Visit note: coastal research institute, instrument workshop

They survey the open sea in autumn and winter, when ship time is scarce and dear. They need an autonomous underwater glider: a winged, unmanned vehicle that sinks and rises by changing its buoyancy, travels forward as it does so, and has a small propeller for crossing currents. Their own workshop will build two a year and keep them running, so it must open for service with hand tools.

What they asked for:

- 1,000 m depth, 30 days (720 h) without recharging, sea water, -2 to 35 °C.
- At least 0.25 m/s forward in the glide, on slopes up to 30° down and up. 0.8 m/s under propeller for short spells.
- 14 kg of payload in a sealed pod of about the density of water. They will drill the pod's frame to suit us.
- No more than 165 kg ready for launch; that is their davit's limit.
- Span under 1.8 m, for the stern ramp. With the wings off it goes into a store box 3.2 m long, 0.5 m wide and 0.75 m high inside.
- A deckhand will lean on a wing tip. 200 N there must not bend anything.
- If the electronics die at any depth, it must come up by itself, float with its aerial out of the water and report where it is.
- Switching off and charging without opening the pressure hull.

They supply two instruments, both 9 to 30 V, so they want 24 V on board. The acoustic navigation receiver is 183 mm long, with a 60 mm body and a 76 mm head, and needs clear water above the hull. The conductivity probe is 44 mm across and 205 mm long; its tip must stand in the flow.

Budget: about €90,000 a vehicle in parts and shop time. Processes and suppliers are ours to choose.

---

**What 1,000 m and 30 days ask for**

Sea pressure is 1,025 × 9.81 × 1,000 = 10 MPa. The energy budget is just as hard: at a mean draw of 2.3 W, 720 h take 1,656 Wh. Seven lithium sticks of 3.6 V and 70 Ah hold 1,764 Wh at 25 V, so motors may run only for minutes a day. Whatever holds a position must hold it without current.

**A hull that floats its own contents**

I take aluminium 6061-T6 tube, 304 mm outside and 280 mm inside. At the plain wall the hoop stress is 2 × 10 × 152² / (152² - 140²) = 132 MPa. In the 283 mm seal seats it is about 150 MPa, against a yield near 240.

Buckling decides the layout. A single 1,600 mm tube would collapse at about 11 MPa by the short-tube formula, which is no margin. Three tubes with stiff joining rings between them leave 603 mm as the longest span, and the same formula gives about 31 MPa, so the wall would yield first. Steel of equal buckling strength could be 7.8 mm thick, but would weigh some 40 kg more and break the davit's limit.

Drawn tube needs only sawing, a milled seat at each end and anodising, which suits two vehicles a year and the budget. The rings are turned, with two O-rings on each spigot. The end caps are 7075-T6, 40 mm thick. Treated as a plain plate, the 38 mm middle sees 1.24 × 10 × (143/38)² = 176 MPa. Oil passages cross that plate and raise the stress locally, so the caps need those spots worked out and a pressure test. Both caps have the same drilling, so one set of jigs serves both.

**Moving oil against the sea**

A screw-driven ram of 140 mm bore would have to push 10 × 15,394 mm² = 154 kN. A pump needs far less: 1.1 ml a turn at 10 MPa takes 1.75 N m before losses, and a 24 V planetary gear motor gives 2.5. It draws oil from an inside reservoir and pushes it into a rubber bladder outside. A check valve holds it there. A solenoid valve lets it back through a 2 mm restrictor.

One 5 L engine at the stern would be simpler. Half its oil, acting 0.85 m from the middle, would tip the vehicle with about 20 N m. So I put 3 L at the stern and 2 L at the bow; their moments largely cancel. Together they give about 2.5 kg either side of neutral. A normal dive pumps about 1.1 L at full depth; the rest is pumped near the surface, where it lifts the deck and aerial.

**Steering with the battery**

Elevators have little to push on at 0.3 m/s, and would need another wet drive. The battery weighs about 9 kg and is aboard anyway. Sliding it 100 mm moves 0.9 kg m. With the centre of mass 9 mm below the centre of buoyancy at 148 kg, the slope is atan(0.9 / 1.33) = 34°.

It rides on two 16 mm rods and is driven by a Tr16 x 4 screw. A 0.65 N m worm gear motor gives about 350 N, while the battery standing on end weighs 88 N. For banking, the whole cage turns ±90° on two 25 mm bearings. The cells lie on average 45 mm below the axis, so they ask for 7.7 × 9.81 × 0.045 = 3.4 N m. A 50:1 worm pair at 28% efficiency gives 0.65 × 50 × 0.28 = 9 N m. At twice that torque the worm pushes on its bearing with 2 × 18 / 0.075 = 480 N, which would bend a cap of 2 mm; at 3 mm the cap sees about 170 MPa. Both axes lock themselves.

**Rudder and propeller**

Under propeller a rudder steers better than bank. The tail is too slim there for a motor, so the motor sits further forward in a sealed 7075 box. Two equal 24 mm cranks and a bronze link carry the motion aft. The motor gives 3.5 N m. At 60° the link then carries 3.5 / (0.024 × cos 60°) = 290 N. The sea pushes the 12 mm shaft inward with 1.1 kN, which a circlip and a PTFE washer take.

A propeller shaft seal would rub for every hour of running, so a magnetic coupling turns the shaft through a titanium can. The can's 1.5 mm wall sees 10 × 28 / (2 × 1.5) = 93 MPa. Its flat end, 3 mm thick, sees more: 0.75 × 10 × (14/3)² = 163 MPa if the wall holds its edge stiffly, and up to 270 if it doesn't, against a yield near 275. At 0.8 m/s I estimate 6 N of drag, or 5 W; the motor gives 0.53 N m at 720 rpm, or 40 W, and the magnets hold 0.9 N m. The wet shaft runs in two ceramic bearings. The blades fold aft in the glide, so they hardly brake it.

**Wings, deck and skin**

The wings are 12 mm phenolic laminate, routed, with four M8 bolts each. They sit on laser-cut rails, and milled yokes carry the rails round under the hull. Nothing is drilled into the tubes. A 200 N push on a tip gives 200 × 0.65 = 130 N m. If the aft yoke takes it all, its 40 x 12 mm section sees 135 MPa. The rail beside it sees about 90 MPa of shear. The wing at its outer bolts sees about 60 MPa, counting only its flat part.

The pod hangs from four spare holes in the rails. The receiver lies on a deck saddle that two band clamps hold to the hull, with the aerial in a 280 mm fin aft of it. The fairings flood, so they carry no depth pressure. I form them from ASA sheet in halves and glue them. Laid-up glass-epoxy would be stiffer, but costs days of hand work for each vehicle.

**Coming home without help**

The keel is a 4.7 kg stainless plate, 4.1 kg in water, on a burn-wire release. With all oil inside the vehicle is about 2.6 kg heavy, so dropping the plate leaves 1.5 kg of lift. A separate controller with its own cell and depth sensor fires the release when the main computer goes silent. Near the surface it fires a float with a beacon and powers the modem.

**Cables, assembly and service**

A trunk of cables runs along the top of the bore through notches in the frame discs. The battery's leads pass through the 12 mm bore of the aft trunnion. The bow cap's leads share one umbilical with a 600 mm loop, so it is plugged in before the cap goes home.

Engines are filled and bled on the bench. Discs, spacers and cage are stacked on four M8 tie rods from the stern cap, and the tray is then set in from above. Tubes and rings slide over them, and sleeve nuts draw the bow cap home. Tail frame, nose frame, deck and fairings follow. The main switch and charging socket sit in the stern cap, behind openings in the tail fairing.

**Check against the brief**

- Depth 1,000 m: to be tested under pressure. Away from the oil passages the stresses stay below yield, but perhaps only just at the end of the thruster's can, which must be made thicker than 3 mm before release.
- 30 days: to be tested on gentle slopes, missed at a steady 30°. The sum leaves 6% of the battery, and cold cells or long spells under propeller may take that. It also counts on dives of 5.6 h. At a steady 30° and 0.25 m/s a dive takes 2,000 / (0.25 × tan 30° × 3,600) = 3.85 h; pumping then takes 1.45 W instead of 1, and 720 h take 1,980 Wh: missed. The battery must grow, or the institute say how steeply it will glide.
- Glide at 0.25 m/s: to be tested; I estimate 0.28.
- 30° slopes: 34° by calculation; to be tested in the trim tank.
- 0.8 m/s under propeller: to be tested.
- Payload 14 kg: met, for a pod near the density of water. Only 42 mm lies between hull and deck, so a deeper pod goes on with the vehicle raised. Its holes centre about 240 mm ahead of the centre of mass, so each 0.1 kg that the pod weighs in water tilts the trim by about 1°. Raised in its slings, the vehicle would hang 148 kg over the hands that fit the pod, so two bought four-legged pipe stands with padded V heads go with each vehicle. They stand under the stern and bow tubes, with a strap over each, and hold the hull's underside 600 mm up. With legs 600 mm apart they tip only at a push of 148 × 9.81 × 0.3 / 0.752 = 580 N at the hull's axis; on board they are lashed to the deck. The stands aren't in the model yet.
- 165 kg: to be tested on the scales. The rated mass is 137 kg; trimmed, with oil and cables, I estimate 148, and 162 with the pod. Water still in the fairings at recovery would soon use up the 3 kg left, so its draining must be worked out.
- Span: met, 1,615 mm of 1,800. Store box: met, at 2,900 mm of 3,200 long with blades folded, 416 mm of 500 wide and 650 mm of 750 high.
- 200 N on a wing tip: met by calculation in yoke and rail, at 135 MPa of 240 and 90 of about 140 in shear. Not shown in the wing: its laminate's wet strength and the notch of the bolt holes have to be worked out.
- Emergency ascent: 1.5 kg of lift by calculation, with a pod that weighs nothing in water. The aerial's foot should stand about 100 mm clear at worst; to be tested.
- Switching and charging with the hull closed: met.
- Sea water: to be tested. Wet aluminium is anodised and has six zincs, whose life is still to be calculated.
- -2 to 35 °C: to be tested, with cold oil and cells first.
- 24 V on board: met, 25 V nominal; full cells give 7 × 4.2 = 29.4 V, within the instruments' 30.
- Their instruments: met. The receiver stands clear above the hull, and the probe's tip reaches the skin line in an 80 mm opening on the nose's port side.
- Service with hand tools: met. Hull, fairings and drives open by screws, nuts and levers; the glued fairing halves stay together.
- €90,000: not costed. Sawn tube, identical caps, laser-cut plates and formed fairings serve it.

The weak spots are mine. Starting a dive from the surface takes about 330 s through the restrictor with cold oil. Fresh water costs 3.6 kg of lift, so lake work needs other ballast. The deck rails are no lifting points; the vehicle is lifted in two slings round its tubes. But a davit hook would find the rails first if it fitted under them. At a rail's middle, 162 kg would bend it with 162 × 9.81 × 0.525 / 4 = 209 N m, or 520 MPa in the 16 mm bar, which is past yield before the water in the fairings and the swell add theirs. The hook would also slide to the rail's end and upend the vehicle. So the rails lie only 7 mm above the hull, and a davit hook is 10 mm thick or more at its tip. The price is that a boat hook finds no hold there either: afloat, it has to take the glider by the root of a wing.

design.py (build123d, millimetres) builds the pieces and their assembly, and ends with product, the parts list, where each made piece names the folder of its shop programs. Its other words: bodies: what moves as one, the first standing still; joins: how the copies of a body hold; joints: a tree, each at 0 in the pose drawn; stops: copies that meet at the end of a range; loops: pins that close a linkage; couples: gears, screws, belts and cables; cables: drawn only; order: each copy with the way it comes from, and how far; show: about six seconds of the product at work; yearly: how many are made in a year; spec: the ratings, loads, sizes and flows of such a product; drives: what moves each axis; tools: tool points with their payload; balances: it walks, flies, swims or balances; unit: two parts of one bought reducer or screw. Part 1 of 5:

FILE: design.py
"""Autonomous underwater glider, 2,900 x 304 mm, 1,615 mm span, rated to 1,000 m.

Hull frame: +x forward from the stern end of the pressure tube, z up from the hull's axis.
Discs, plates and round pieces are built about their own z, with their y upward.
"""

import functools
import math
import re

from build123d import *


LEAD_IN = 0.5  # chamfer on seats and shaft ends
PITCH = {3: 0.5, 4: 0.7, 5: 0.8, 6: 1, 8: 1.25}  # ISO 261, coarse
CLEAR = {3: 3.4, 4: 4.5, 5: 5.5, 6: 6.6, 8: 9}  # ISO 273, medium
DOWEL_HOLE = 7.98  # ISO 2338 pins of 8 m6 are pressed in
WASHER_T = 1.6  # ISO 7089, M6
SUNK_HEAD = 2.24  # ISO 10642: head over thread diameter
UP, DOWN, FORE, AFT, PORT, STARBOARD = (0, 0, 1), (0, 0, -1), (1, 0, 0), (-1, 0, 0), (0, 1, 0), (0, -1, 0)


def polar(radius, *angles, about=(0, 0)):
    return [(about[0] + radius * math.cos(math.radians(a)), about[1] + radius * math.sin(math.radians(a))) for a in angles]


def corners(half_x, half_y, about=(0, 0)):
    return [(about[0] + i * half_x, about[1] + j * half_y) for i in (-1, 1) for j in (-1, 1)]


def pair(half_x, about=(0, 0)):
    return [(about[0] - half_x, about[1]), (about[0] + half_x, about[1])]


DIAGONALS = (45, 135, 225, 315)
EIGHTHS = tuple(22.5 + 45 * k for k in range(8))

# Pressure hull
HULL_D, HULL_L = 304, 1600
HULL_BORE, SEAT_D, SEAT_L = 280, 283, 37  # drawn tube to EN 754-7, in which the H8 seal seats clean up
SEAT_LEAD, SEAT_LEAD_ANGLE = 4.5, 15
JOINTS_X = (625, 1170)  # three tubes, each within the mill's travel
RING_D, RING_W = 298.6, 44  # the land lies under a wing clamp
SPIGOT_D, SPIGOT_L, SPIGOT_BORE = 282.8, 35, 260
GROOVE_D, GROOVE_W, GROOVES_Z = 274.4, 6.2, (7, 19)  # ISO 3601 cord 5.33, squeezed 19%
TUBE_STARTS = (0, *(x + RING_W / 2 for x in JOINTS_X))
TUBE_LENGTHS = tuple(end - start for start, end in zip(TUBE_STARTS, (*(x - RING_W / 2 for x in JOINTS_X), HULL_L)))
CAP_D, CAP_T = 293.4, 40
PRY_R, PRY_W, PRY_DEPTH, PRY_CORNER = 142, 18, 4, 4.5  # two slots in each shoulder take the levers that open a joint
TIE_RODS, TIE_ROD_L = polar(121, *DIAGONALS), 1686
TIE_NUT_D, TIE_NUT_L, TIE_NUT_THREAD, TIE_NUT_SEALS = 14, 30, 36, (-6, -12)
TIE_NUT_COLLAR, TIE_NUT_COLLAR_T, TIE_NUT_HEAD, TIE_NUT_FLATS = 20, 3, 15, 17
CORD_GROOVE_W, CORD_GROOVE_H = 2.1, 1.2  # ISO 3601 cord 1.5, squeezed 20%
CONNECTORS, CONNECTOR_D, CONNECTOR_PITCH = polar(116, 20, -20, 160, 200, 0), 11.11, 1.27  # 7/16-20 UNF
THRUSTER_WAY, SWITCH_WAY, RUDDER_WAY, CHARGER_WAY, AERIAL_WAY = CONNECTORS  # in the stern cap
AIR_PORT = polar(116, 180)  # the hull's relief valve at the stern and its vacuum plug at the bow
DEPTH_PORT = polar(116, 213)  # the emergency controller's own depth sensor at the stern, and a plug at the bow
CAP_ANODE, LEAK_PROBE = (0, 124), (0, -135.5)  # the probe lies in the bilge, on the spigot's end
BOND, BOND_T = (0, 135.5), 0.3  # a contact spring on each spigot's end bonds it to its tube, in the dry
STRUTS, STRUT_L = corners(49, 105), 145

SKIN, SKIN_STRAIGHT, SKIN_SCREW_X, GLUE_LINE = 5, 50, 20, 0.15
NOSE_L, TAIL_L = 470, 680
NOSE_LINE = [(180, 142), (300, 114), (400, 70), (452, 32), (NOSE_L, 0)]  # distance from the hull, radius
TAIL_LINE = [(150, 147), (300, 127), (450, 98), (600, 64), (TAIL_L, 45)]
TAIL_SLOPE = 0.24
NOSE_VENTS_X, VENT_D, KEY_HOLE = (75, 330), 20, 9
SLIT_W = 6  # a fairing slides on over a deck lead that is already plugged in
SLOT_X, SLOT_L = 95, 90
TIP_SLOT_X, TIP_SLOT_L, TIP_SLOT_W = 565, 36, 14
DRAINS_X = (75, 250, 420)
HATCH_X, HATCH_Y, HATCH_L, HATCH_CORNER = 92, 125, 90, 20  # under the waterline: over the main switch to port and the charging socket to starboard

# Buoyancy engines, placed on the cap's inner face
PUMP_ANGLE, SOLENOID_ANGLE, VALVE_R = -90, -30, 72
PUMP, SOLENOID = polar(VALVE_R, PUMP_ANGLE, SOLENOID_ANGLE)
RELIEF = polar(116, PUMP_ANGLE)[0]
PUMP_D, PUMP_DEPTH, PUMP_FLANGE, PUMP_FLANGE_T, PUMP_SEAL = 24, 24, 58, 6, -5
PUMP_NOSE_D, PUMP_STEP, PUMP_NOSE_SEAL = 20, 18.5, -21.5  # the pocket steps down behind the suction gallery, whose mouths the nose's ring clears by 1.7
PUMP_LEAD, PUMP_LEAD_ANGLE = 1, 30
VALVE_D, VALVE_PITCH, VALVE_THREAD, VALVE_DEPTH = 14, 1.5, 9, 19  # M14 x 1.5 cartridge cavity
INSERT_L = 5  # M10 x 1: the check valve and the restrictor
PORT_D, PORT_LEAD, VALVE_NOSE, VALVE_SEAL = 9, 1, 25, -22.5  # the valves' noses seal in reamed lands
GALLERY_D, SUCTION_Z, PRESSURE_Z = 8.8, -14, -30
PLUG_D, PLUG_PITCH, PLUG_L, PLUG_SEAT_D, PLUG_SEAT_R = 10, 1.25, 8, 14.5, 141  # M10 x 1.25 plugs seal on spot faces
FILL = (PUMP_ANGLE, SUCTION_Z, 24)  # angle, level and inner radius of a gallery; this one leads past the pump to the bottom of the reservoir
PLUGGED = [(SOLENOID_ANGLE, SUCTION_Z, 30), (PUMP_ANGLE, PRESSURE_Z, VALVE_R)]
BLEEDS = [(90, SUCTION_Z, 106), (80, PRESSURE_Z, VALVE_R)]  # from the top of the reservoir, and from the bladder
GALLERIES, BLADDER_BLEED = [FILL, *PLUGGED, *BLEEDS], polar(VALVE_R, BLEEDS[1][0])[0]
RESTRICTOR_D = 2  # on the hull's vacuum alone it passes the 3 litres that start a dive in 330 s, with cold oil of 50 mPa s and 300 N of seal friction
BELL_D, BELL_BORE, BELL_H, BELL_WEB, BELL_FOOT, BELL_EAR, BELL_GAP = 64, 54, 74, 8, 8, 40, 0.15
PUMP_COUPLING_Z, PUMP_COUPLING_L, PUMP_SETS = 26, 39, (7, 28)
PUMP_MOTOR_SCREWS = polar(22, *DIAGONALS)
TANK, TANK_BORE, TANK_D, TANK_FOOT, TANK_RECESS = (0, 41), 140, 146, 152, 2
TANK_SEAL_D, FACE_GROOVE_W, FACE_GROOVE_H = 146, 3.4, 1.9  # ISO 3601 cord 2.5, squeezed 24%
STROKES = (195, 130)  # the oil: 3 litres at the stern, 2 at the bow
PISTON_REST, OVERRUN = 2, 4
PISTON_D, PISTON_L, PISTON_CROWN, PISTON_GROOVE, PISTON_GROOVE_Z = 139.5, 54, 12, 130.5, 8  # a moving seal, squeezed 11%
STAYS, STAY_DEPTH, TANK_LID_T = polar(82, *DIAGONALS), 12, 6
BARREL_LENGTHS = tuple(PISTON_REST + stroke + OVERRUN + PISTON_L for stroke in STROKES)
BASE_D, BASE_T, BASE_SEAL_D, BASE_SCREWS = 194, 14, 176, polar(76, 0, 60, 120, 180, 240, 300)
BASE_POCKET_D, BASE_POCKET_H, SIEVE_D, SIEVE = 16, 7, 1.5, [(0, 0), *polar(5, 0, 60, 120, 180, 240, 300)]
BLADDER_WALL, FOLDS, FOLD_PITCH, FOLD_DEPTH = 2, (3, 2), 40, 14  # a litre to each fold
BEAD_H, BEAD_W, CUFF_CLAMP_Z, CUFF_CLAMP_W = 2, 3, 8, 9
WIRE_SENSOR_SCREW = 21

# Inner frame
DISC_D, FRAME_DISC_T, BEARING_DISC_T = 259.3, 6, 15
DISC_A, DISC_B, DISC_C, DISC_D_X = 296, 572, 1190, 1334  # aft faces
SPACER_STARTS = (0, DISC_A + FRAME_DISC_T, DISC_B + BEARING_DISC_T, DISC_C + BEARING_DISC_T)
SPACER_LENGTHS = tuple(end - start for start, end in zip(SPACER_STARTS, (DISC_A, DISC_B, DISC_C, DISC_D_X)))
TRUNK_W, TRUNK_Z = 56, 98  # the notch for the harness
ROLL_BEARING, BEARING_PRESS = (25, 47, 12), 0.02  # 6005; the fore seat is N7
BEARING_CAP_SCREWS, CAP_PLATE_T = polar(29, *DIAGONALS), 3
TRAY_L, TRAY_W, TRAY_T, TRAY_Z, TRAY_FLANGE, TRAY_BEND = SPACER_LENGTHS[1], 150, 3, 57, 26, 3
TRAY_SCREWS = pair(55, (0, 74))
BOARD_T, STANDOFF_H, BOARD_INSET = 1.6, 8, 4
ACTUATOR_BOARD, CONTROLLER_BOARD = (88, 70), (70, 144)
TRAY_ACTUATORS, TRAY_CONTROLLER, DISC_BOARD = corners(46, 37, (174, 0)), (44, 0), (0, -70)
ACTUATOR_PLUGS = {"bus": (-36, 10), "motor": (36, 14), "leak": (-28, -29), "switch 1": (-15, -29), "switch 2": (-1, -29), "position": (14, -29), "valve": (28, -29)}
CONTROLLER_PLUGS = {"battery": (6, 62), **{name: (24, 21 * k - 52.5) for k, name in enumerate(("stern", "pitch", "rudder", "bow", "thruster", "roll"))},
                    **{name: (-29, 16 * k - 48) for k, name in enumerate(("modem", "compass", "ctd", "receiver", "altimeter", "emergency", "switch"))}}
MODULES, MODULE_SCREW = [(110, -37), (110, 37)], 40
COMPASS = (0, 70)
HARNESS, HARNESS_SCREW, DISC_HARNESS, LID_HARNESS = (44, 20, 26), 27, (0, 86), (0, 45)  # a socket on the bow disc, and one on the bow engine
TRIM_T, TRIM_W, TRIM_TOP, TRIM_SCREWS = 10, 150, -80, pair(42, (0, -101))
TRIM_COUNTS = (1, 2)  # aft and ahead of the battery, for sea water; each station holds nine

# Roll cage and sliding battery
PITCH_TRAVEL, ROLL_TRAVEL = 100, 90
CELL_D, CELL_L, CELL_R, CELL_COLLAR, CELL_SEAT, CELL_POST = 46, 240, 88.5, 20, 20.2, 2
CELL_ANGLES = tuple(-90 + 31 * k for k in range(-3, 4))
CELLS = polar(CELL_R, *CELL_ANGLES)
BUS_T, BUS_W = 2, 14
BUS_ANGLES, SENSE_R = [(a + b) / 2 for a, b in zip(CELL_ANGLES, CELL_ANGLES[1:])], 62  # a sense lead leaves each bus bar
CARRIAGE_T, CARRIAGE_R, CARRIAGE_TOP = 8, 108, 60
TIE_BARS = [(-68, 46), (68, 46), (0, -54)]
CAGE_X, CAGE_T, BUFFER_H = 675, 12, 10
CAGE_L = CELL_L + 2 * (CARRIAGE_T + PITCH_TRAVEL + BUFFER_H)  # between the plates
CAGE_FORE = CAGE_X + CAGE_T + CAGE_L
BATTERY_X = CAGE_FORE - CAGE_L / 2
CAGE_OUTLINE = [(-68, -40), (-14, -88), (14, -88), (68, -40), (68, 50), (30, 86), (-30, 86), (-68, 50)]
GUIDES, GUIDE_D, GUIDE_PILOT = pair(42, (0, -22)), 16, 5
LEAD_SCREW, LEAD, SCREW_BEARING = (0, 56), 4, (12, 28, 8)  # Tr16 x 4, 6001
NUT_SCREWS, NUT_FLANGE_T = polar(18, *DIAGONALS), 8
PITCH_MOTOR_ANGLE, PITCH_MOUNT_H = 155, 38
PITCH_COUPLING_Z, PITCH_COUPLING_L, PITCH_SETS = 2, 28, (7, 21)
PITCH_BUFFER, PITCH_SWITCH, PITCH_SENSOR, GUARD = (0, -34), (-24, 18), (-48, 20), (42, 18)
SWITCH_L, SWITCH_OUT, GUARD_SCREW = 30, 7.5, 10
TRUNNION_SCREWS, TRUNNION_FLANGE, TRUNNION_PILOT = polar(21, *DIAGONALS), 6, 22
STOP_R, SWITCH_ANGLE, STOP_ANGLE, ANGLE_SENSOR_SCREWS = 76, ROLL_TRAVEL + 6, ROLL_TRAVEL + 18, pair(27)

# Worm gear motors and the roll gear
GEARBOX_L, GEARBOX_W, GEARBOX_H, GEARBOX_END = 58, 40, 33, 18
GEARBOX_MID = (GEARBOX_END - GEARBOX_L / 2, 0)
GEARBOX_SCREWS = corners(24, 15, GEARBOX_MID)
MODULE, TEETH, PRESSURE_ANGLE, BACKLASH = 1.5, 50, 20, 0.06
WORM_D, WORM_L = 18, 28
HELIX = math.degrees(math.asin(MODULE / WORM_D))
WORM_LEAD = math.pi * MODULE / math.cos(math.radians(HELIX))
WHEEL_D = TEETH * WORM_LEAD / math.pi
WORM_Z, WORM_OUT = -46.7, 26  # below the axis, and off the disc
WHEEL_W, WHEEL_BORE, KEY_W, KEY_L = 14, 22, 6, 20  # DIN 6885 key
WHEEL_X = DISC_B - WORM_OUT - WHEEL_W / 2
ROLL_BEARING_X = DISC_B + BEARING_DISC_T - ROLL_BEARING[2]
KEY_X = WHEEL_X + 14
BRACKET_HALF, BRACKET_CHEEK, BRACKET_H, BRACKET_BASE, BRACKET_SPAN = 53, 12, 46, 6, (-77, -5)
BRACKET_SCREWS = [*pair(47, (0, -25)), *pair(47, (0, -70))]
WORM_BEARING, WORM_SET, WORM_CAP_SCREW = (8, 22, 7), 45, 15  # 608

# Wings, clamps and deck
SPAN, WING_T, FOIL_NOSE, FOIL_TAIL, FOIL_EDGE = 1615, 12, 20, 42, 1.5
WING_ROOT_Y, WING_ROOT, WING_TIP = 157, (820, 650), (715, 625)  # leading and trailing edge
WING_BOLTS, WING_DOWELS = corners(32, 12, (738, 183)), [(726, 175), (750, 191)]  # the dowels let a wing on one way only
BAND_W, BAND_T, BAND_BEND, BAND_EAR_Y, CLAMP_STUD_Y, CLAMP_BLOCK_T = 40, 4, 5, 184, 170, 10  # ears, blocks and studs
EAR_RISE, CLAMP_SPRING_H, CLAMP_STUD_L = 15.5, 6, 65  # a band's ears stand 3 clear of the rail's nuts, under disc springs that pull 1 kN
YOKE_R, YOKE_LUG_T, YOKE_FILLET, YOKE_FLAT, RAIL_BOLT_Y = 164, 14, 9, 80, 196
LINER_W, LINER_T = 20, 3
RAIL_T, RAIL_Y, RAIL_NARROW, RAIL_Z = 10, (158, 208), 30, -1.5  # its underside lies on the yokes' lugs
RAIL_ANODE, RAIL_TRIM = (990, 173), (842, 180)
PAYLOAD_BOLTS = pair(90, RAIL_ANODE)
FINE_D, FINE_T, RAIL_FINES, NOSE_FINES = 40, 5, (0, 7), (5, 7)  # fine trim, to port and to starboard; each bolt holds eight discs
POST_HALF, POST_T, POST_TOP, POST_SCREW = 42, 20, 186, 16
DECK_RAIL_Y, DECK_RAIL_Z, DECK_RAIL_D, POST_CABLE_Z = 30, 164, 16, 171  # the rails lie 7 above the hull, too low for a davit hook
SADDLE_X, SADDLE_L, SADDLE_W, SADDLE_TOP, STRAPS_X = 185, 380, 98, 166, (196, 556)
FIN_X, FIN_CHORD, FIN_H, FIN_T = 272, 120, 280, 16
FIN_MID = (FOIL_TAIL - FOIL_NOSE) / 2  # the middle of its flat, ahead of the middle of its chord
FOOT_W, FOOT_BASE, FOOT_H, FOOT_CHEEK = 70, 10, 36, 7
FOOT_SCREWS, FIN_BOLTS = corners(45, 26), pair(17, (FIN_MID, 14))
AERIAL_W, AERIAL_L, AERIAL_Y, CHANNEL_W, CHANNEL_L = 8, 90, 178, 10, 274  # the aerial is potted at the top of a channel in the port face
LEAD_HOLE, COAX_HOLE, POST_HOLE = 20, 15, 24  # they pass the moulded plugs of 18 and 14, and a plug beside a lead
RECEIVER_X, RECEIVER_D, RECEIVER_L, RECEIVER_HEAD, RECEIVER_Z = 365, 60, 183, 76, 42
RECEIVER_CLAMPS_X, RECEIVER_CLAMP_T, RECEIVER_CROWN, RECEIVER_SCREW = (392, 478), 16, 12, 43.5

# Keel, under the aft yoke. Its weight lies 85 aft of the centre of buoyancy, so that without it the glider floats with the aerial dry, at any stroke of oil and battery
KEEL_X, KEEL_W, KEEL_FLANK_R, KEEL_TIP_R = 665, 120, 320, 20
SHOE_TOP, SHOE_SOLE, SHOE_GAP, SHOE_FLOOR, SHOE_GROOVE_W, SHOE_SCREW = -148, -174, 1, 6, 12, 30
SHOE_SLOT_X, SHOE_SLOT_W = JOINTS_X[0] - KEEL_X, BAND_W + 0.4
RELEASE, RELEASE_CORNER, RELEASE_PLAY, RELEASE_NUT_D, RELEASE_SCREWS = (28, 70, 14), 6, 1, 14, [(0, -24), (0, 24)]
DROP_T, DROP_WEB, DROP_BORE, DROP_KEY_D = 20, 5, 18, 11
AXIS_Z = DROP_T - SHOE_SOLE  # the hull's axis above the floor

# Frames under the fairings
PLATE_D, PLATE_T = 262, 6
PLATE_X, GROMMET, GROMMET_HOLE = CAP_T + STRUT_L, (86, 63), 35  # the cables of thruster and rudder pass the tail plate
BOX_ANODE, THRUST_ANODE, ANODE_T = (64, 0), (-52, 0), 10
FOAM_L, FOAM_H, FOAM_Y, FOAM_FOOT, FOAM_GAP, FOAM_SCREWS = 280, 116, 52, 76, 5, [(90, -22), (90, 22)]  # two blocks bear the tail's drives
FLOAT, CTD, WET_SCREW, ALTIMETER_LEAD, NOSE_TRIM = (0, 44), (70, -18), 15, (-58, -24), pair(88, (0, -64))
FLOAT_L, FLOAT_W, FLOAT_CORNER, FLOAT_FLOOR, FLOAT_RIM, FLOAT_GROOVE = 100, 90, 20, -11, 101, 95  # the float's canister opens upward
FLOAT_X, FLOAT_MARGIN, FLOAT_SEAM = PLATE_X + PLATE_T + FLOAT_L / 2, 6, 1  # the nose's opening clears it by the margin, and the hatch by the seam
SKIRT_T, CATCH_W, CATCH_T, CATCH_BARB = 3, 30, 3, 0.6
NOSE_WEIGHTS, NOSE_WEIGHT_R, NOSE_WEIGHT_TOP, NOSE_WEIGHT_BOLTS = 5, 120, -64, pair(24, (0, -92))  # the bolts hold six
CTD_L, CTD_PORT, CTD_PORT_D = 205, (395, -98), 80  # its cell stands in the flow, in an opening to port
SHELF_W, SHELF_T, SHELF_BEND, SHELF_Z, SHELF_TOP, SHELF_SCREWS = 64, 4, 5, -42, -13, pair(20, (0, -23))
SHELF_L, TAB_L, DIVE_ANGLE, ALTIMETER_AT, ALTIMETER_L = 96, 56, 25, 29, 70  # the altimeter looks plumb in the dive
ALTIMETER_PORT_X, ALTIMETER_PORT_D = 344, 62  # in the belly
TAIL_RODS, THRUST_X, THRUST_D, THRUST_T = corners(44, 46), -540, 140, 8
TAIL_ROD_L = -THRUST_X - PLATE_X - PLATE_T

# Rudder drive
RUDDER_TRAVEL, ACTUATOR_X, STOCK_X, STOCK_D = 60, -300, -590, 12
BOX_Z, BOX_AFT, BOX_W, BOX_H, BOX_FLOOR, BOX_WALL, BOX_LID_T, BOX_SPIGOT = -24, 35, 70, 84, 38, 12, 10, 4
BOX_FORE = -ACTUATOR_X - PLATE_X - PLATE_T
BOX_L, BOX_MID = BOX_FORE + BOX_AFT, ((BOX_FORE - BOX_AFT) / 2, 0)
BOX_SEAL = (BOX_L - 2 * BOX_WALL + 7.4, BOX_W - 2 * BOX_WALL + 7.4, 13.7)
BOX_LID_SCREWS, BOX_SCREWS, BOX_CONNECTOR = corners(BOX_L / 2 - 6, BOX_W / 2 - 6, BOX_MID), corners(22, 8, (0, 16)), (70, 0)
BUSH_D, BUSH_L, BUSH_PRESS, TONGUE = 16, 8, 0.08, 5
JOURNAL_D, ROTARY_LAND = 11.99, 12.1  # ground and reamed: the seals bridge 0.06, and may bridge 0.15 at 100 bar
ROTARY_GROOVE_D, ROTARY_GROOVE_W, ROTARY_GROOVES_Z = 16.9, 2.2, (10, 14.7)  # after ISO 7425-2, for two PTFE seals: the inner stands in for the outer
RUDDER_BEARING, RUDDER_BEARING_Z = (12, 21, 5), 20  # 6801, in the dry: it and the bush hold the shaft true in the seals
SHAFT_HEAD_Z = RUDDER_BEARING_Z + RUDDER_BEARING[2]
SUMP, SUMP_D, SUMP_DEPTH, SUMP_CHANNEL_W = (62, 0), 40, 8, 12  # what passes both seals runs under the motor to a leak probe
CRANK_Z, CRANK_H, CRANK_ARM, CRANK_ARM_T = -37.4, 11.3, 24, 4.5
LINK_T, LINK_PLAY, LINK_OFFSET, LINK_W = 5, 0.5, 14, 10
LINK_Z = CRANK_Z + CRANK_ARM_T + LINK_PLAY / 2
RUDDER_ROOT, RUDDER_TIP, RUDDER_DEPTH, RUDDER_PIN_Z, STOCK_END = (-560, -TAIL_L), (-572, -TAIL_L), 155, -98, -112
RUDDER_GAP, TAIL_FOIL_T = 4, 16  # the tail planes are as thick

# Tail planes
PLANE_ROOT, PLANE_TIP, PLANE_SPAN, PLANE_Z = (-566, -TAIL_L), (-605, -TAIL_L), 400, 17
SPARS_X, SPAR_D, SPAR_HALF, SPAR_SCREW_Y = (-612, -646), 10, 105, 92

# Thruster
POD_D, POD_BORE, POD_L, POD_WEB_Z, POD_WEB, POD_LID_T, BARRIER_T = 66, 48, 166, 53, 6, 8, 6
POD_SCREWS, POD_MOTOR_SCREWS = polar(28.5, *DIAGONALS), polar(16, *DIAGONALS)
POD_GROOVE_Z, MAGNETS_D, MAGNETS_L, CAN_BORE, CAN_D, CAN_L = 2.5, 26, 21, 28, 31, 42
BLOCK_X, BLOCK_END, BLOCK_W, BLOCK_FLANGE, BLOCK_TOP, BLOCK_HALF = THRUST_X - THRUST_T, -676, 48, 12, 27, 48
BLOCK_SLOT_Z, BLOCK_SCREWS, TAIL_CAP_SCREWS, TAIL_CAP_T = -38.5, corners(15, 41), corners(17, 16), 14
FORE_BEARING, AFT_BEARING = (10, 19, 5), (10, 26, 8)  # 6800 and 6000, ceramic
SHAFT_FORE, SHAFT_AFT, INNER_HUB_SET = -506, -708, 16

# Folding propeller
HUB_D, HUB_L, HUB_NECK, HUB_SLOT_Z, HUB_SLOT_W, HUB_PIN_Z = 40, 52, 16, 36, 10, 25
BLADE_R, BLADE_EYE, BLADE_L, BLADE_PITCH = 11, 7, 111, 110
BLADE_SECTIONS = [(20, 14, 7), (36, 24, 5.5), (60, 30, 4), (88, 25, 3), (104, 16, 2.4), (BLADE_L, 7, 2)]  # from the pin: chord, thickness
BLADE_PIN_Z, HUB_PIN_L = HUB_SLOT_Z + BLADE_EYE, 30


# Features: each works on the part that is being built.

FROM_MOUTH = (Align.CENTER, Align.CENTER, Align.MIN)


def level(spots, z):
    return [(x, y, z) for x, y in spots]


def turned(*outline, mode=Mode.ADD):
    """Revolves an outline of (diameter, z) about z."""
    with BuildSketch(Plane.XZ) as section:
        Polygon(*[(d / 2, z) for d, z in outline], align=None)
    revolve(section.sketch, Axis.Z, mode=mode)


def boss(d, z0, z1, at=(0, 0), mode=Mode.ADD):
    with Locations((*at, z0)):
        Cylinder(d / 2, z1 - z0, align=FROM_MOUTH, mode=mode)


def block(x, y, z, mode=Mode.ADD):
    with Locations((sum(x) / 2, sum(y) / 2, sum(z) / 2)):
        Box(abs(x[1] - x[0]), abs(y[1] - y[0]), abs(z[1] - z[0]), mode=mode)


def drill(mouths, way, d, depth):
    with Locations(*[Plane(mouth, z_dir=way).location for mouth in mouths]):
        Cylinder(d / 2, depth, align=FROM_MOUTH, mode=Mode.SUBTRACT)


def sink(mouths, way, d, across):
    with Locations(*[Plane(mouth, z_dir=way).location for mouth in mouths]):
        Cone(across / 2, d / 2, (across - d) / 2, align=FROM_MOUTH, mode=Mode.SUBTRACT)


def seat(mouths, way, d, depth):
    """A hole that fits something, with its lead-in."""
    drill(mouths, way, d, depth)
    sink(mouths, way, d, d + 2 * LEAD_IN)


def countersunk(mouths, way, size, depth):
    drill(mouths, way, CLEAR[size], depth)
    sink(mouths, way, CLEAR[size], SUNK_HEAD * size)


def tap_blind(mouths, way, size, length):
    drill(mouths, way, size, length)
    drill(mouths, way, size - PITCH[size], length + 3 * PITCH[size])


def rounds(spots, d, mode=Mode.SUBTRACT):
    """Circles in the sketch that is being drawn."""
    with Locations(*spots):
        Circle(d / 2, mode=mode)


def moved(spots, origin, angle=0):
    """A pattern turned by an angle and set on another origin."""
    return [polar(math.hypot(x, y), math.degrees(math.atan2(y, x)) + angle, about=origin)[0] for x, y in spots]


def board_holes(size, about=(0, 0)):
    return corners(size[0] / 2 - BOARD_INSET, size[1] / 2 - BOARD_INSET, about)


def foil(root, tip, root_y, tip_y, thickness):
    """A flat-sided foil along y: elliptical nose at +x, and a tail that curves in to a blunt edge."""
    half, sections = thickness / 2, []
    for (front, back), y in ((root, root_y), (tip, tip_y)):
        with BuildSketch(Plane.XZ.offset(-y)) as section:
            with BuildLine():
                for side in (1, -1):
                    EllipticalCenterArc((front - FOIL_NOSE, 0), FOIL_NOSE, half, start_angle=0, arc_size=90 * side)
                    Line((front - FOIL_NOSE, side * half), (back + FOIL_TAIL, side * half))
                    TangentArc((back + FOIL_TAIL, side * half), (back, side * FOIL_EDGE / 2), tangent=(-1, 0))
                Line((back, FOIL_EDGE / 2), (back, -FOIL_EDGE / 2))
            make_face()
        sections.append(section.sketch.face())
    loft(sections, ruled=True)


# Pressure hull inside


def spigot(shoulder, way=1):
    """The outline of a spigot with two O-ring grooves, from its shoulder round to its bore."""
    grooves = [corner for z in GROOVES_Z for corner in ((SPIGOT_D, z), (GROOVE_D, z), (GROOVE_D, z + GROOVE_W), (SPIGOT_D, z + GROOVE_W))]
    outline = [(SPIGOT_D, 0), *grooves, (SPIGOT_D, SPIGOT_L - 4), (SPIGOT_D - 2.2, SPIGOT_L), (SPIGOT_BORE + 2, SPIGOT_L), (SPIGOT_BORE, SPIGOT_L - 1)]
    return [(d, shoulder + way * z) for d, z in outline]


def hull_tube(length):
    mouth = [(SEAT_D + 2 * SEAT_LEAD * math.tan(math.radians(SEAT_LEAD_ANGLE)), 0), (SEAT_D, SEAT_LEAD), (SEAT_D, SEAT_L), (HULL_BORE, SEAT_L)]
    with BuildPart() as tube:
        turned((HULL_D, 0), (HULL_D, length), *[(d, length - z) for d, z in mouth], *mouth[::-1])
    return tube.part


def make_stern_tube():
    return hull_tube(TUBE_LENGTHS[0])


def make_centre_tube():
    return hull_tube(TUBE_LENGTHS[1])


def make_bow_tube():
    return hull_tube(TUBE_LENGTHS[2])


def pry_slots(shoulder, way=1):
    with BuildSketch(Plane.XY.offset(shoulder)) as slots:
        with Locations(*pair(PRY_R + PRY_W / 2)):
            RectangleRounded(PRY_W, PRY_W, PRY_CORNER)
    extrude(slots.sketch, -way * PRY_DEPTH, mode=Mode.SUBTRACT)


def make_joining_ring():
    with BuildPart() as ring:
        turned((RING_D, RING_W / 2), *spigot(RING_W / 2), *spigot(-RING_W / 2, -1)[::-1], (RING_D, -RING_W / 2))
        for way in (1, -1):
            pry_slots(way * RING_W / 2, way)
            tap_blind([(*BOND, way * (RING_W / 2 + SPIGOT_L))], (0, 0, -way), 3, 7)
    return ring.part


def cord_groove(d, bore, z):
    """The outline, upward, of a groove at z in a shaft that seals in a bore."""
    floor, low, high = bore - 2 * CORD_GROOVE_H, z - CORD_GROOVE_W / 2, z + CORD_GROOVE_W / 2
    return [(d, low), (floor, low), (floor, high), (d, high)]


def make_tie_nut():
    """A blind sleeve nut. It seals in the cap's bore whatever the rod's tension, and takes the rod 33 from home, before a joint's O-rings bite. Greased, and tightened to 10 N m."""
    d = TIE_NUT_D - 0.06
    with BuildPart() as nut:
        turned((0, -TIE_NUT_L), (d - 1, -TIE_NUT_L), (d, LEAD_IN - TIE_NUT_L), *[corner for z in sorted(TIE_NUT_SEALS) for corner in cord_groove(d, TIE_NUT_D, z)], (d, 0),
               (TIE_NUT_COLLAR, 0), (TIE_NUT_COLLAR, TIE_NUT_COLLAR_T), (0, TIE_NUT_COLLAR_T))
        hexagon(TIE_NUT_FLATS, TIE_NUT_COLLAR_T, TIE_NUT_HEAD)
        tap_blind([(0, 0, -TIE_NUT_L)], UP, 8, TIE_NUT_THREAD)
    return nut.part


def radial(angle, radius, z):
    """The mouth of a hole in a rim, and the way in."""
    return [(*polar(radius, angle)[0], z)], (*polar(-1, angle)[0], 0)


def make_end_cap():
    with BuildPart() as cap:
        turned((0, -CAP_T), (CAP_D - 2, -CAP_T), (CAP_D, 1 - CAP_T), (CAP_D, 0), *spigot(0), (SPIGOT_BORE, 0), (0, 0))
        pry_slots(0)
        drill(level(TIE_RODS, 0), DOWN, 8.5, CAP_T)
        seat(level(TIE_RODS, -CAP_T), UP, TIE_NUT_D, TIE_NUT_L + 1)
        tap_blind(level([LEAK_PROBE, BOND], SPIGOT_L), DOWN, 3, 7)
        # reservoir: recess, seal groove, stays and three ports
        seat([(*TANK, 0)], DOWN, TANK_FOOT + 0.2, TANK_RECESS)
        with BuildSketch(Plane.XY.offset(-TANK_RECESS)):
            rounds([TANK], TANK_SEAL_D + FACE_GROOVE_W, Mode.ADD)
            rounds([TANK], TANK_SEAL_D - FACE_GROOVE_W)
        extrude(amount=-FACE_GROOVE_H, mode=Mode.SUBTRACT)
        tap_blind(level(moved(STAYS, TANK), 0), DOWN, 6, STAY_DEPTH + 2)
        drill([(*polar(radius, angle)[0], 0) for angle, z, radius in GALLERIES if z == SUCTION_Z], DOWN, PORT_D, 5 - SUCTION_Z)
        # pump pocket; its outlet passes the check valve into the bladder
        seat([(*PUMP, 0)], DOWN, PUMP_D, PUMP_STEP)
        drill([(*PUMP, 0)], DOWN, PUMP_NOSE_D, PUMP_DEPTH)
        with Locations(Plane((*PUMP, -PUMP_STEP), z_dir=DOWN)):
            Cone(PUMP_NOSE_D / 2 + PUMP_LEAD * math.tan(math.radians(PUMP_LEAD_ANGLE)), PUMP_NOSE_D / 2, PUMP_LEAD, align=FROM_MOUTH, mode=Mode.SUBTRACT)
        drill(level([PUMP, SOLENOID], 0), DOWN, PORT_D, CAP_T)
        drill(level([PUMP, SOLENOID], -CAP_T), UP, 10, INSERT_L + 2)
        tap_blind(level(pair(BELL_EAR, PUMP), 0), DOWN, 6, 14)
        # valve cavities: the solenoid valve's nose opens through the restrictor to the bladder, the relief valve's to the pressure gallery
        drill(level([SOLENOID, RELIEF], 0), DOWN, VALVE_D, VALVE_THREAD)
        drill(level([SOLENOID, RELIEF], 0), DOWN, VALVE_D - VALVE_PITCH, VALVE_DEPTH)
        drill([(*RELIEF, 0)], DOWN, PORT_D, -PRESSURE_Z)
        sink(level([SOLENOID, RELIEF], -VALVE_DEPTH), DOWN, PORT_D, PORT_D + 2 * PORT_LEAD)
        for angle, z, radius in GALLERIES:
            drill(*radial(angle, CAP_D / 2, z), GALLERY_D, CAP_D / 2 - radius)
            drill(*radial(angle, CAP_D / 2, z), PLUG_SEAT_D, CAP_D / 2 - PLUG_SEAT_R)
            drill(*radial(angle, PLUG_SEAT_R, z), PLUG_D, PLUG_L + 2)
        # outer face and rim
        drill([(*BLADDER_BLEED, -CAP_T)], UP, PORT_D, CAP_T + PRESSURE_Z + 5)
        for spots, d, pitch in ((CONNECTORS, CONNECTOR_D, CONNECTOR_PITCH), (AIR_PORT + DEPTH_PORT, 10, 1)):
            drill(level(spots, -CAP_T), UP, d, 15)
            drill(level(spots, -CAP_T), UP, round(d - pitch, 1), CAP_T)
        tap_blind(level(BASE_SCREWS, -CAP_T), UP, 5, 13)
        tap_blind([(*CAP_ANODE, -CAP_T)], UP, 6, 12)
        tap_blind(level(STRUTS, -CAP_T), UP, 8, 21)
        for angle in EIGHTHS:
            tap_blind(*radial(angle, CAP_D / 2, -SKIN_SCREW_X), 5, 13)
    return cap.part


# Fairings: a half lies along +x from the hull, with its seam on z = 0


def skin_line(line, inset=0):
    """A fairing's curve from the end of its straight part to its tip, set in from the outside."""
    curve = Edge.make_spline([Vector(*p) for p in [(SKIN_STRAIGHT, HULL_D / 2), *line]], [Vector(1, 0), Vector(1, -TAIL_SLOPE) if line[-1][1] else Vector(0, -1)])
    if not inset:
        return curve
    steps = [k / 24 for k in range(25)]
    return Edge.make_spline([curve @ t + (curve % t).cross(Vector(UP)) * inset for t in steps], [curve % 0, curve % 1])


def skin_radius(line, distance):
    """The outer radius of a fairing at a distance from the hull."""
    return skin_line(line).intersect(Plane.YZ.offset(distance)).vertices()[0].Y


def skin_section(line, inset=0, past=0):
    """Half the long section of a fairing's body; it runs past the open ends."""
    curve = skin_line(line, inset)
    tip = [curve @ 1 + curve % 1 * past] if past and line[-1][1] else []
    end = (tip or [curve @ 1])[0]
    with BuildSketch() as section:
        with BuildLine():
            add(curve)
            Polyline(curve @ 1, *tip, *([(end.X, 0)] if line[-1][1] else []), (-past, 0), (-past, HULL_D / 2 - inset), curve @ 0)
        make_face()
    return section.sketch


def skin_screws():
    """Mouth and way of the four screws in a half."""
    return [([(SKIN_SCREW_X, *polar(HULL_D / 2, angle)[0])], (0, *polar(-1, angle)[0])) for angle in EIGHTHS[:4]]


def half_shell(line):
    with BuildSketch(Plane.XY.offset(GLUE_LINE / 2)) as wall:
        add(skin_section(line))
        add(skin_section(line, SKIN, past=5), mode=Mode.SUBTRACT)
        Rectangle(2 * GLUE_LINE, 2 * HULL_D, mode=Mode.SUBTRACT)
    revolve(wall.sketch, Axis((0, 0, GLUE_LINE / 2), FORE), 180)
    for (mouth,), way in skin_screws():
        above = [Vector(mouth) - Vector(way) * LEAD_IN]
        drill(above, way, CLEAR[5], 2 * SKIN)
        sink(above, way, CLEAR[5], SUNK_HEAD * 5 + 2 * LEAD_IN)


def float_outline(z, grow=0):
    """The plan of the float's canister at a height, grown all round."""
    with BuildSketch(Plane.XY.offset(z)) as outline:
        with Locations((FLOAT_X, 0)):
            RectangleRounded(FLOAT_L + 2 * grow, FLOAT_W + 2 * grow, FLOAT_CORNER + grow)
    return outline.sketch


def make_nose_shell():
    with BuildPart() as shell:
        half_shell(NOSE_LINE)
        drill([(x, 0, HULL_D / 2) for x in NOSE_VENTS_X], DOWN, VENT_D, HULL_D / 2)
        block((0, NOSE_VENTS_X[0]), (-SLIT_W / 2, SLIT_W / 2), (0, HULL_D), Mode.SUBTRACT)
        extrude(float_outline(0, FLOAT_MARGIN), HULL_D, mode=Mode.SUBTRACT)  # the float's way out
    return shell.part


def make_float_hatch():
    """It lies flush in the nose, with its skirt on the canister's rim and two catches in its groove. 40 N snap it on; the filling float throws it off with 80 N, at 0.12 bar"""
    barb, inside = FLOAT_W / 2 - CATCH_BARB, FLOAT_W / 2 + 0.2
    crest, tip = FLOAT_GROOVE - CATCH_BARB, FLOAT_GROOVE - 4
    with BuildPart() as hatch:
        extrude(float_outline(FLOAT_GROOVE, FLOAT_MARGIN - FLOAT_SEAM), HULL_D)
        revolve(skin_section(NOSE_LINE, SKIN), Axis.X, 180, mode=Mode.SUBTRACT)
        extrude(float_outline(FLOAT_RIM, -FLOAT_SEAM) - float_outline(FLOAT_RIM, -FLOAT_SEAM - SKIRT_T), HULL_D)
        for side in (1, -1):
            with BuildSketch(Plane((FLOAT_X, 0, 0), x_dir=(0, side, 0), z_dir=(side, 0, 0))):
                Polygon((inside, HULL_D / 2), (inside, crest + inside - barb), (barb, crest), (inside + 1, tip), (inside + CATCH_T, tip), (inside + CATCH_T, HULL_D / 2), align=None)
            extrude(amount=CATCH_W / 2, both=True)
        revolve(skin_section(NOSE_LINE), Axis.X, 180, mode=Mode.INTERSECT)
        drill([(FLOAT_X, 0, HULL_D / 2)], DOWN, 6, HULL_D / 2)  # it vents the canister, and takes the hook that lifts the hatch
    return hatch.part


def make_lower_nose_shell():
    with BuildPart() as shell:
        half_shell(NOSE_LINE)
        drill([(NOSE_VENTS_X[0], 0, HULL_D / 2)], DOWN, VENT_D, HULL_D / 2)
        drill([(ALTIMETER_PORT_X, 0, HULL_D / 2)], DOWN, ALTIMETER_PORT_D, HULL_D / 2)
        drill([(*CTD_PORT, 0)], UP, CTD_PORT_D, HULL_D / 2)
    return shell.part


def make_upper_tail_shell():
    with BuildPart() as shell:
        half_shell(TAIL_LINE)
        with BuildSketch():
            with Locations((SLOT_X, 0)):
                SlotOverall(SLOT_L, VENT_D)
            with Locations((TIP_SLOT_X, 0)):
                SlotOverall(TIP_SLOT_L, TIP_SLOT_W)
            rounds([(-x, 0) for x in SPARS_X], KEY_HOLE, Mode.ADD)
        extrude(amount=HULL_D, mode=Mode.SUBTRACT)
        block((0, SLOT_X), (-SLIT_W / 2, SLIT_W / 2), (0, HULL_D), Mode.SUBTRACT)
        drill([(-x, -HULL_D / 2, PLANE_Z) for x in SPARS_X], PORT, SPAR_D + 1, HULL_D)
    return shell.part


def make_lower_tail_shell():
    with BuildPart() as shell:
        half_shell(TAIL_LINE)
        drill([(x, 0, HULL_D / 2) for x in (*DRAINS_X, -STOCK_X)], DOWN, VENT_D, HULL_D / 2)
        drill([(-STOCK_X, -HULL_D / 2, -CRANK_Z - CRANK_H / 2)], PORT, KEY_HOLE, HULL_D / 2)  # for the key of the tiller's screw
        with BuildSketch():
            with Locations(*[(HATCH_X, side * (HATCH_Y + HATCH_L / 2)) for side in (1, -1)]):
                RectangleRounded(HATCH_L, HATCH_L, HATCH_CORNER)
        extrude(amount=HULL_D, mode=Mode.SUBTRACT)
    return shell.part


# Buoyancy engine


def make_bell_housing():
    """Its foot stands just off the cap, so that the screws clamp the pump's flange."""
    web = BELL_H - BELL_WEB
    with BuildPart() as bell:
        turned((PUMP_FLANGE + 1.1, BELL_GAP), (2 * BELL_EAR + 16, BELL_GAP), (2 * BELL_EAR + 16, BELL_FOOT), (BELL_D, BELL_FOOT), (BELL_D, BELL_H - LEAD_IN), (BELL_D - 1, BELL_H),
               (33.1, BELL_H), (32.1, BELL_H - LEAD_IN), (32.1, web), (BELL_BORE, web), (BELL_BORE, PUMP_FLANGE_T), (PUMP_FLANGE + 0.1, PUMP_FLANGE_T), (PUMP_FLANGE + 0.1, BELL_GAP + LEAD_IN))
        block((-BELL_H, BELL_H), (-BELL_D / 2 - 1, BELL_D / 2 + 1), (0, BELL_H), Mode.INTERSECT)
        drill(level(pair(BELL_EAR), 0), UP, CLEAR[6], BELL_FOOT)
        drill(level(PUMP_MOTOR_SCREWS, BELL_H), DOWN, CLEAR[5], BELL_WEB)
        drill([(BELL_D / 2, 0, PUMP_COUPLING_Z + z) for z in PUMP_SETS], AFT, 9, 8)  # for the key of the set screws
    return bell.part


def coupling(d, length, bores, sets, size):
    """A sleeve with a set screw on the flat of each shaft; bores: lower diameter, its depth, upper diameter."""
    low, depth, high = bores
    step = [(high, depth), (low, depth)] if high != low else []
    with BuildPart() as sleeve:
        turned((low + 1, 0), (d - 1, 0), (d, LEAD_IN), (d, length - LEAD_IN), (d - 1, length), (high + 1, length), (high, length - LEAD_IN), *step, (low, LEAD_IN))
        drill([(d / 2, 0, z) for z in sets], AFT, size, d / 2)
    return sleeve.part


def make_pump_coupling():
    return coupling(26, PUMP_COUPLING_L, (8, 13, 12), PUMP_SETS, 5)


def barrel(length):
    with BuildPart() as tube:
        turned((TANK_BORE, 0), (TANK_FOOT - 1, 0), (TANK_FOOT, LEAD_IN), (TANK_FOOT, 6), (TANK_D, 6), (TANK_D, length - LEAD_IN), (TANK_D - 1, length), (TANK_BORE + 2.2, length), (TANK_BORE, length - 4))
    return tube.part


def make_stern_barrel():
    return barrel(BARREL_LENGTHS[0])


def make_bow_barrel():
    return barrel(BARREL_LENGTHS[1])


def make_piston():
    groove = PISTON_GROOVE_Z
    with BuildPart() as piston:
        turned((0, 0), (PISTON_D - 2, 0), (PISTON_D, 1), (PISTON_D, groove), (PISTON_GROOVE, groove), (PISTON_GROOVE, groove + GROOVE_W), (PISTON_D, groove + GROOVE_W),
               (PISTON_D, PISTON_L - 1), (PISTON_D - 2, PISTON_L), (124, PISTON_L), (124, PISTON_CROWN), (0, PISTON_CROWN))
        tap_blind([(0, 0, PISTON_CROWN)], DOWN, 3, 7)  # the draw-wire's end
    return piston.part


def make_reservoir_lid():
    with BuildPart() as lid:
        with BuildSketch() as outline:
            Circle(TANK_FOOT / 2)
            for angle in DIAGONALS[:2]:
                SlotCenterToCenter(2 * math.hypot(*STAYS[0]), 16, rotation=angle)
            rounds(STAYS, CLEAR[6])
            rounds(polar(44, 0, 90, 180, 270), 36)  # the back of the piston lies in the hull's vacuum
        extrude(amount=TANK_LID_T)
        seat([(0, 0, 0)], UP, TANK_D + 0.2, TANK_RECESS)
        drill([(0, 0, 0)], UP, CLEAR[4], TANK_LID_T)
        drill(level([*moved(pair(WIRE_SENSOR_SCREW), (0, 0), 45), *pair(HARNESS_SCREW, LID_HARNESS)], 0), UP, 3, TANK_LID_T)
    return lid.part


def bladder_body(folds, inset):
    """Half the section of a bellows, from its cuff to its crown, set in from the outside."""
    lean = math.atan2(FOLD_DEPTH, FOLD_PITCH / 2)
    crest, top = BASE_D / 2 + BLADDER_WALL, BASE_T + folds * FOLD_PITCH
    flanks = [(crest - FOLD_DEPTH * (k % 2) - inset / math.cos(lean), BASE_T + k * FOLD_PITCH / 2) for k in range(1, 2 * folds)]
    cuff, crown = (crest - inset, BASE_T - inset * math.tan(lean / 2)), (crest - inset / math.cos(lean) + (BLADDER_WALL - inset) * math.tan(lean), top + BLADDER_WALL - inset)
    with BuildSketch(Plane.XZ) as section:
        Polygon((0, 0), (crest - inset, 0), cuff, *flanks, crown, (0, crown[1]), align=None)
        for k, (r, z) in enumerate([*flanks, crown]):
            fillet(section.vertices().sort_by_distance((r, z))[0], 5 - inset if k % 2 else 3 + inset)
    return section.sketch


def bladder_room(folds):
    with BuildPart() as room:
        revolve(bladder_body(folds, BLADDER_WALL), Axis.Z)
        turned((BASE_D - 2 * BEAD_H, 0), (BASE_D + 1, 0), (BASE_D + 1, BEAD_W), (BASE_D - 2 * BEAD_H, BEAD_W), mode=Mode.SUBTRACT)
    return room.part


def bladder(folds):
    """A bead behind the clamp keeps its cuff on."""
    room = bladder_room(folds)
    with BuildPart() as bellows:
        revolve(bladder_body(folds, 0), Axis.Z)
        add(room, mode=Mode.SUBTRACT)
    return bellows.part


def make_stern_bladder():
    return bladder(FOLDS[0])


def make_bow_bladder():
    return bladder(FOLDS[1])

def make_bladder_base():
    """The empty bladder lies on it under the sea's full pressure: a sieve over each port keeps the rubber out."""
    neck = BASE_D - 2 * BEAD_H
    with BuildPart() as base:
        turned((0, 0), (neck, 0), (neck, BEAD_W), (BASE_D, BEAD_W), (BASE_D, BASE_T - 1), (BASE_D - 2, BASE_T), (0, BASE_T))
        with BuildSketch():
            Circle((BASE_SEAL_D + FACE_GROOVE_W) / 2)
            Circle((BASE_SEAL_D - FACE_GROOVE_W) / 2, mode=Mode.SUBTRACT)
        extrude(amount=FACE_GROOVE_H, mode=Mode.SUBTRACT)
        for port in [(x, -y) for x, y in (PUMP, SOLENOID, BLADDER_BLEED)]:
            drill([(*port, 0)], UP, BASE_POCKET_D, BASE_POCKET_H)
            drill(level(moved(SIEVE, port), 0), UP, SIEVE_D, BASE_T)
        countersunk(level(BASE_SCREWS, BASE_T), DOWN, 5, BASE_T)
    return base.part


# Inner frame


def disc_outline(windows):
    """A disc that passes the joining rings, with the harness notch and windows of (spots, diameter)."""
    with BuildSketch() as outline:
        Circle(DISC_D / 2)
        with Locations((0, TRUNK_Z + 30)):
            RectangleRounded(TRUNK_W, 60, 8, mode=Mode.SUBTRACT)
        for spots, d in windows:
            rounds(spots, d)
    return outline.sketch


def make_frame_disc():
    with BuildPart() as disc:
        extrude(disc_outline([([(0, 10)], 80), (pair(84, (0, 20)), 64), (pair(84, (0, -44)), 44)]), FRAME_DISC_T)
        drill(level(TIE_RODS, 0), UP, 8.5, FRAME_DISC_T)
        drill(level(TRAY_SCREWS, 0), UP, 4, FRAME_DISC_T)
        drill(level([*board_holes(ACTUATOR_BOARD, DISC_BOARD), *pair(WIRE_SENSOR_SCREW, COMPASS), *pair(HARNESS_SCREW, DISC_HARNESS)], 0), UP, 3, FRAME_DISC_T)
    return disc.part


def bearing_disc(windows, press=0):
    """z = 0 is the face away from the cage."""
    extrude(disc_outline(windows), BEARING_DISC_T)
    drill(level(TIE_RODS, 0), UP, 8.5, BEARING_DISC_T)
    drill(level(TRIM_SCREWS, 0), UP, 8, BEARING_DISC_T)
    drill([(0, 0, 0)], UP, ROLL_BEARING[1] - 6, BEARING_DISC_T)
    seat([(0, 0, BEARING_DISC_T)], DOWN, ROLL_BEARING[1] - press, ROLL_BEARING[2])


def make_aft_bearing_disc():
    with BuildPart() as disc:
        bearing_disc([(pair(82, (0, 26)), 60), (pair(85, (0, -42)), 42), ([(0, 60)], 48), ([(0, -84)], 62)])
        drill(level([*TRAY_SCREWS, *BEARING_CAP_SCREWS], 0), UP, 4, BEARING_DISC_T)
        drill(level(BRACKET_SCREWS, 0), UP, 5, BEARING_DISC_T)
    return disc.part


ROLL_BUFFERS, ROLL_SWITCHES = polar(STOP_R, -90 - STOP_ANGLE, STOP_ANGLE - 90), polar(STOP_R, -90 - SWITCH_ANGLE, SWITCH_ANGLE - 90)


def make_fore_bearing_disc():
    with BuildPart() as disc:
        bearing_disc([(pair(44, (0, 62)), 60), (pair(76, (0, -44)), 54), ([(0, -76)], 74)], BEARING_PRESS)
        drill(level(ANGLE_SENSOR_SCREWS, 0), UP, 3, BEARING_DISC_T)
        drill(level(ROLL_BUFFERS, 0), UP, 4, BEARING_DISC_T)
        drill(level(ROLL_SWITCHES, 0), UP, 8, BEARING_DISC_T)  # M8 x 1
    return disc.part


def make_bearing_cap():
    with BuildPart() as cap:
        with BuildSketch():
            RectangleRounded(54, 54, 6)
            Circle(ROLL_BEARING[1] / 2 - 3, mode=Mode.SUBTRACT)
            rounds(BEARING_CAP_SCREWS, CLEAR[4])
        extrude(amount=CAP_PLATE_T)
    return cap.part


def sleeve(d, bore, length):
    with BuildPart() as tube:
        boss(d, 0, length)
        drill([(0, 0, 0)], UP, bore, length)
    return tube.part


SPACER_TUBE, STRUT_TUBE = (12, 9), (16, 9)


def make_engine_bay_spacer():
    return sleeve(*SPACER_TUBE, SPACER_LENGTHS[0])


def make_tray_bay_spacer():
    return sleeve(*SPACER_TUBE, SPACER_LENGTHS[1])


def make_battery_bay_spacer():
    return sleeve(*SPACER_TUBE, SPACER_LENGTHS[2])


def make_payload_bay_spacer():
    return sleeve(*SPACER_TUBE, SPACER_LENGTHS[3])


TRAY_STANDOFFS = [*board_holes(CONTROLLER_BOARD, TRAY_CONTROLLER), *(spot for at in TRAY_ACTUATORS for spot in board_holes(ACTUATOR_BOARD, at))]
MODULE_SCREWS = [spot for at in MODULES for spot in pair(MODULE_SCREW, at)]


def make_tray():
    with BuildPart() as tray:
        with BuildSketch(Plane.XZ) as section:
            with Locations((TRAY_L / 2, TRAY_FLANGE)):
                RectangleRounded(TRAY_L, 2 * TRAY_FLANGE, TRAY_BEND + TRAY_T)
                RectangleRounded(TRAY_L - 2 * TRAY_T, 2 * (TRAY_FLANGE - TRAY_T), TRAY_BEND, mode=Mode.SUBTRACT)
                Rectangle(TRAY_L, TRAY_FLANGE, align=(Align.CENTER, Align.MIN), mode=Mode.SUBTRACT)
        extrude(amount=TRAY_W / 2, both=True)
        drill([(0, y, z - TRAY_Z) for y, z in TRAY_SCREWS], FORE, CLEAR[4], TRAY_L)
        drill(level(TRAY_STANDOFFS, 0), UP, 3, TRAY_T)
        drill(level(MODULE_SCREWS, 0), UP, CLEAR[3], TRAY_T)
    return tray.part


def bare_board(size):
    with BuildPart() as board:
        with BuildSketch():
            Rectangle(*size)
            rounds(board_holes(size), 3.2)
        extrude(amount=BOARD_T)
    return board.part


def make_controller_board():
    return bare_board(CONTROLLER_BOARD)


def make_actuator_board():
    return bare_board(ACTUATOR_BOARD)


def make_trim_weight():
    with BuildPart() as weight:
        with BuildSketch() as outline:
            Circle(DISC_D / 2 - 2)
            with Locations((0, TRIM_TOP)):
                Rectangle(TRIM_W, DISC_D / 2, align=(Align.CENTER, Align.MAX), mode=Mode.INTERSECT)
            fillet(outline.vertices(), 10)
        extrude(amount=TRIM_T)
        drill(level(TRIM_SCREWS, 0), UP, CLEAR[8], TRIM_T)
    return weight.part


def make_trim_disc():
    return sleeve(FINE_D, CLEAR[6], FINE_T)


# Roll cage


def trunnion_root():
    return [(TRUNNION_PILOT - 1, -4), (TRUNNION_PILOT - 0.03, LEAD_IN - 4), (TRUNNION_PILOT - 0.03, 0), (54, 0), (54, TRUNNION_FLANGE), (30, TRUNNION_FLANGE)]
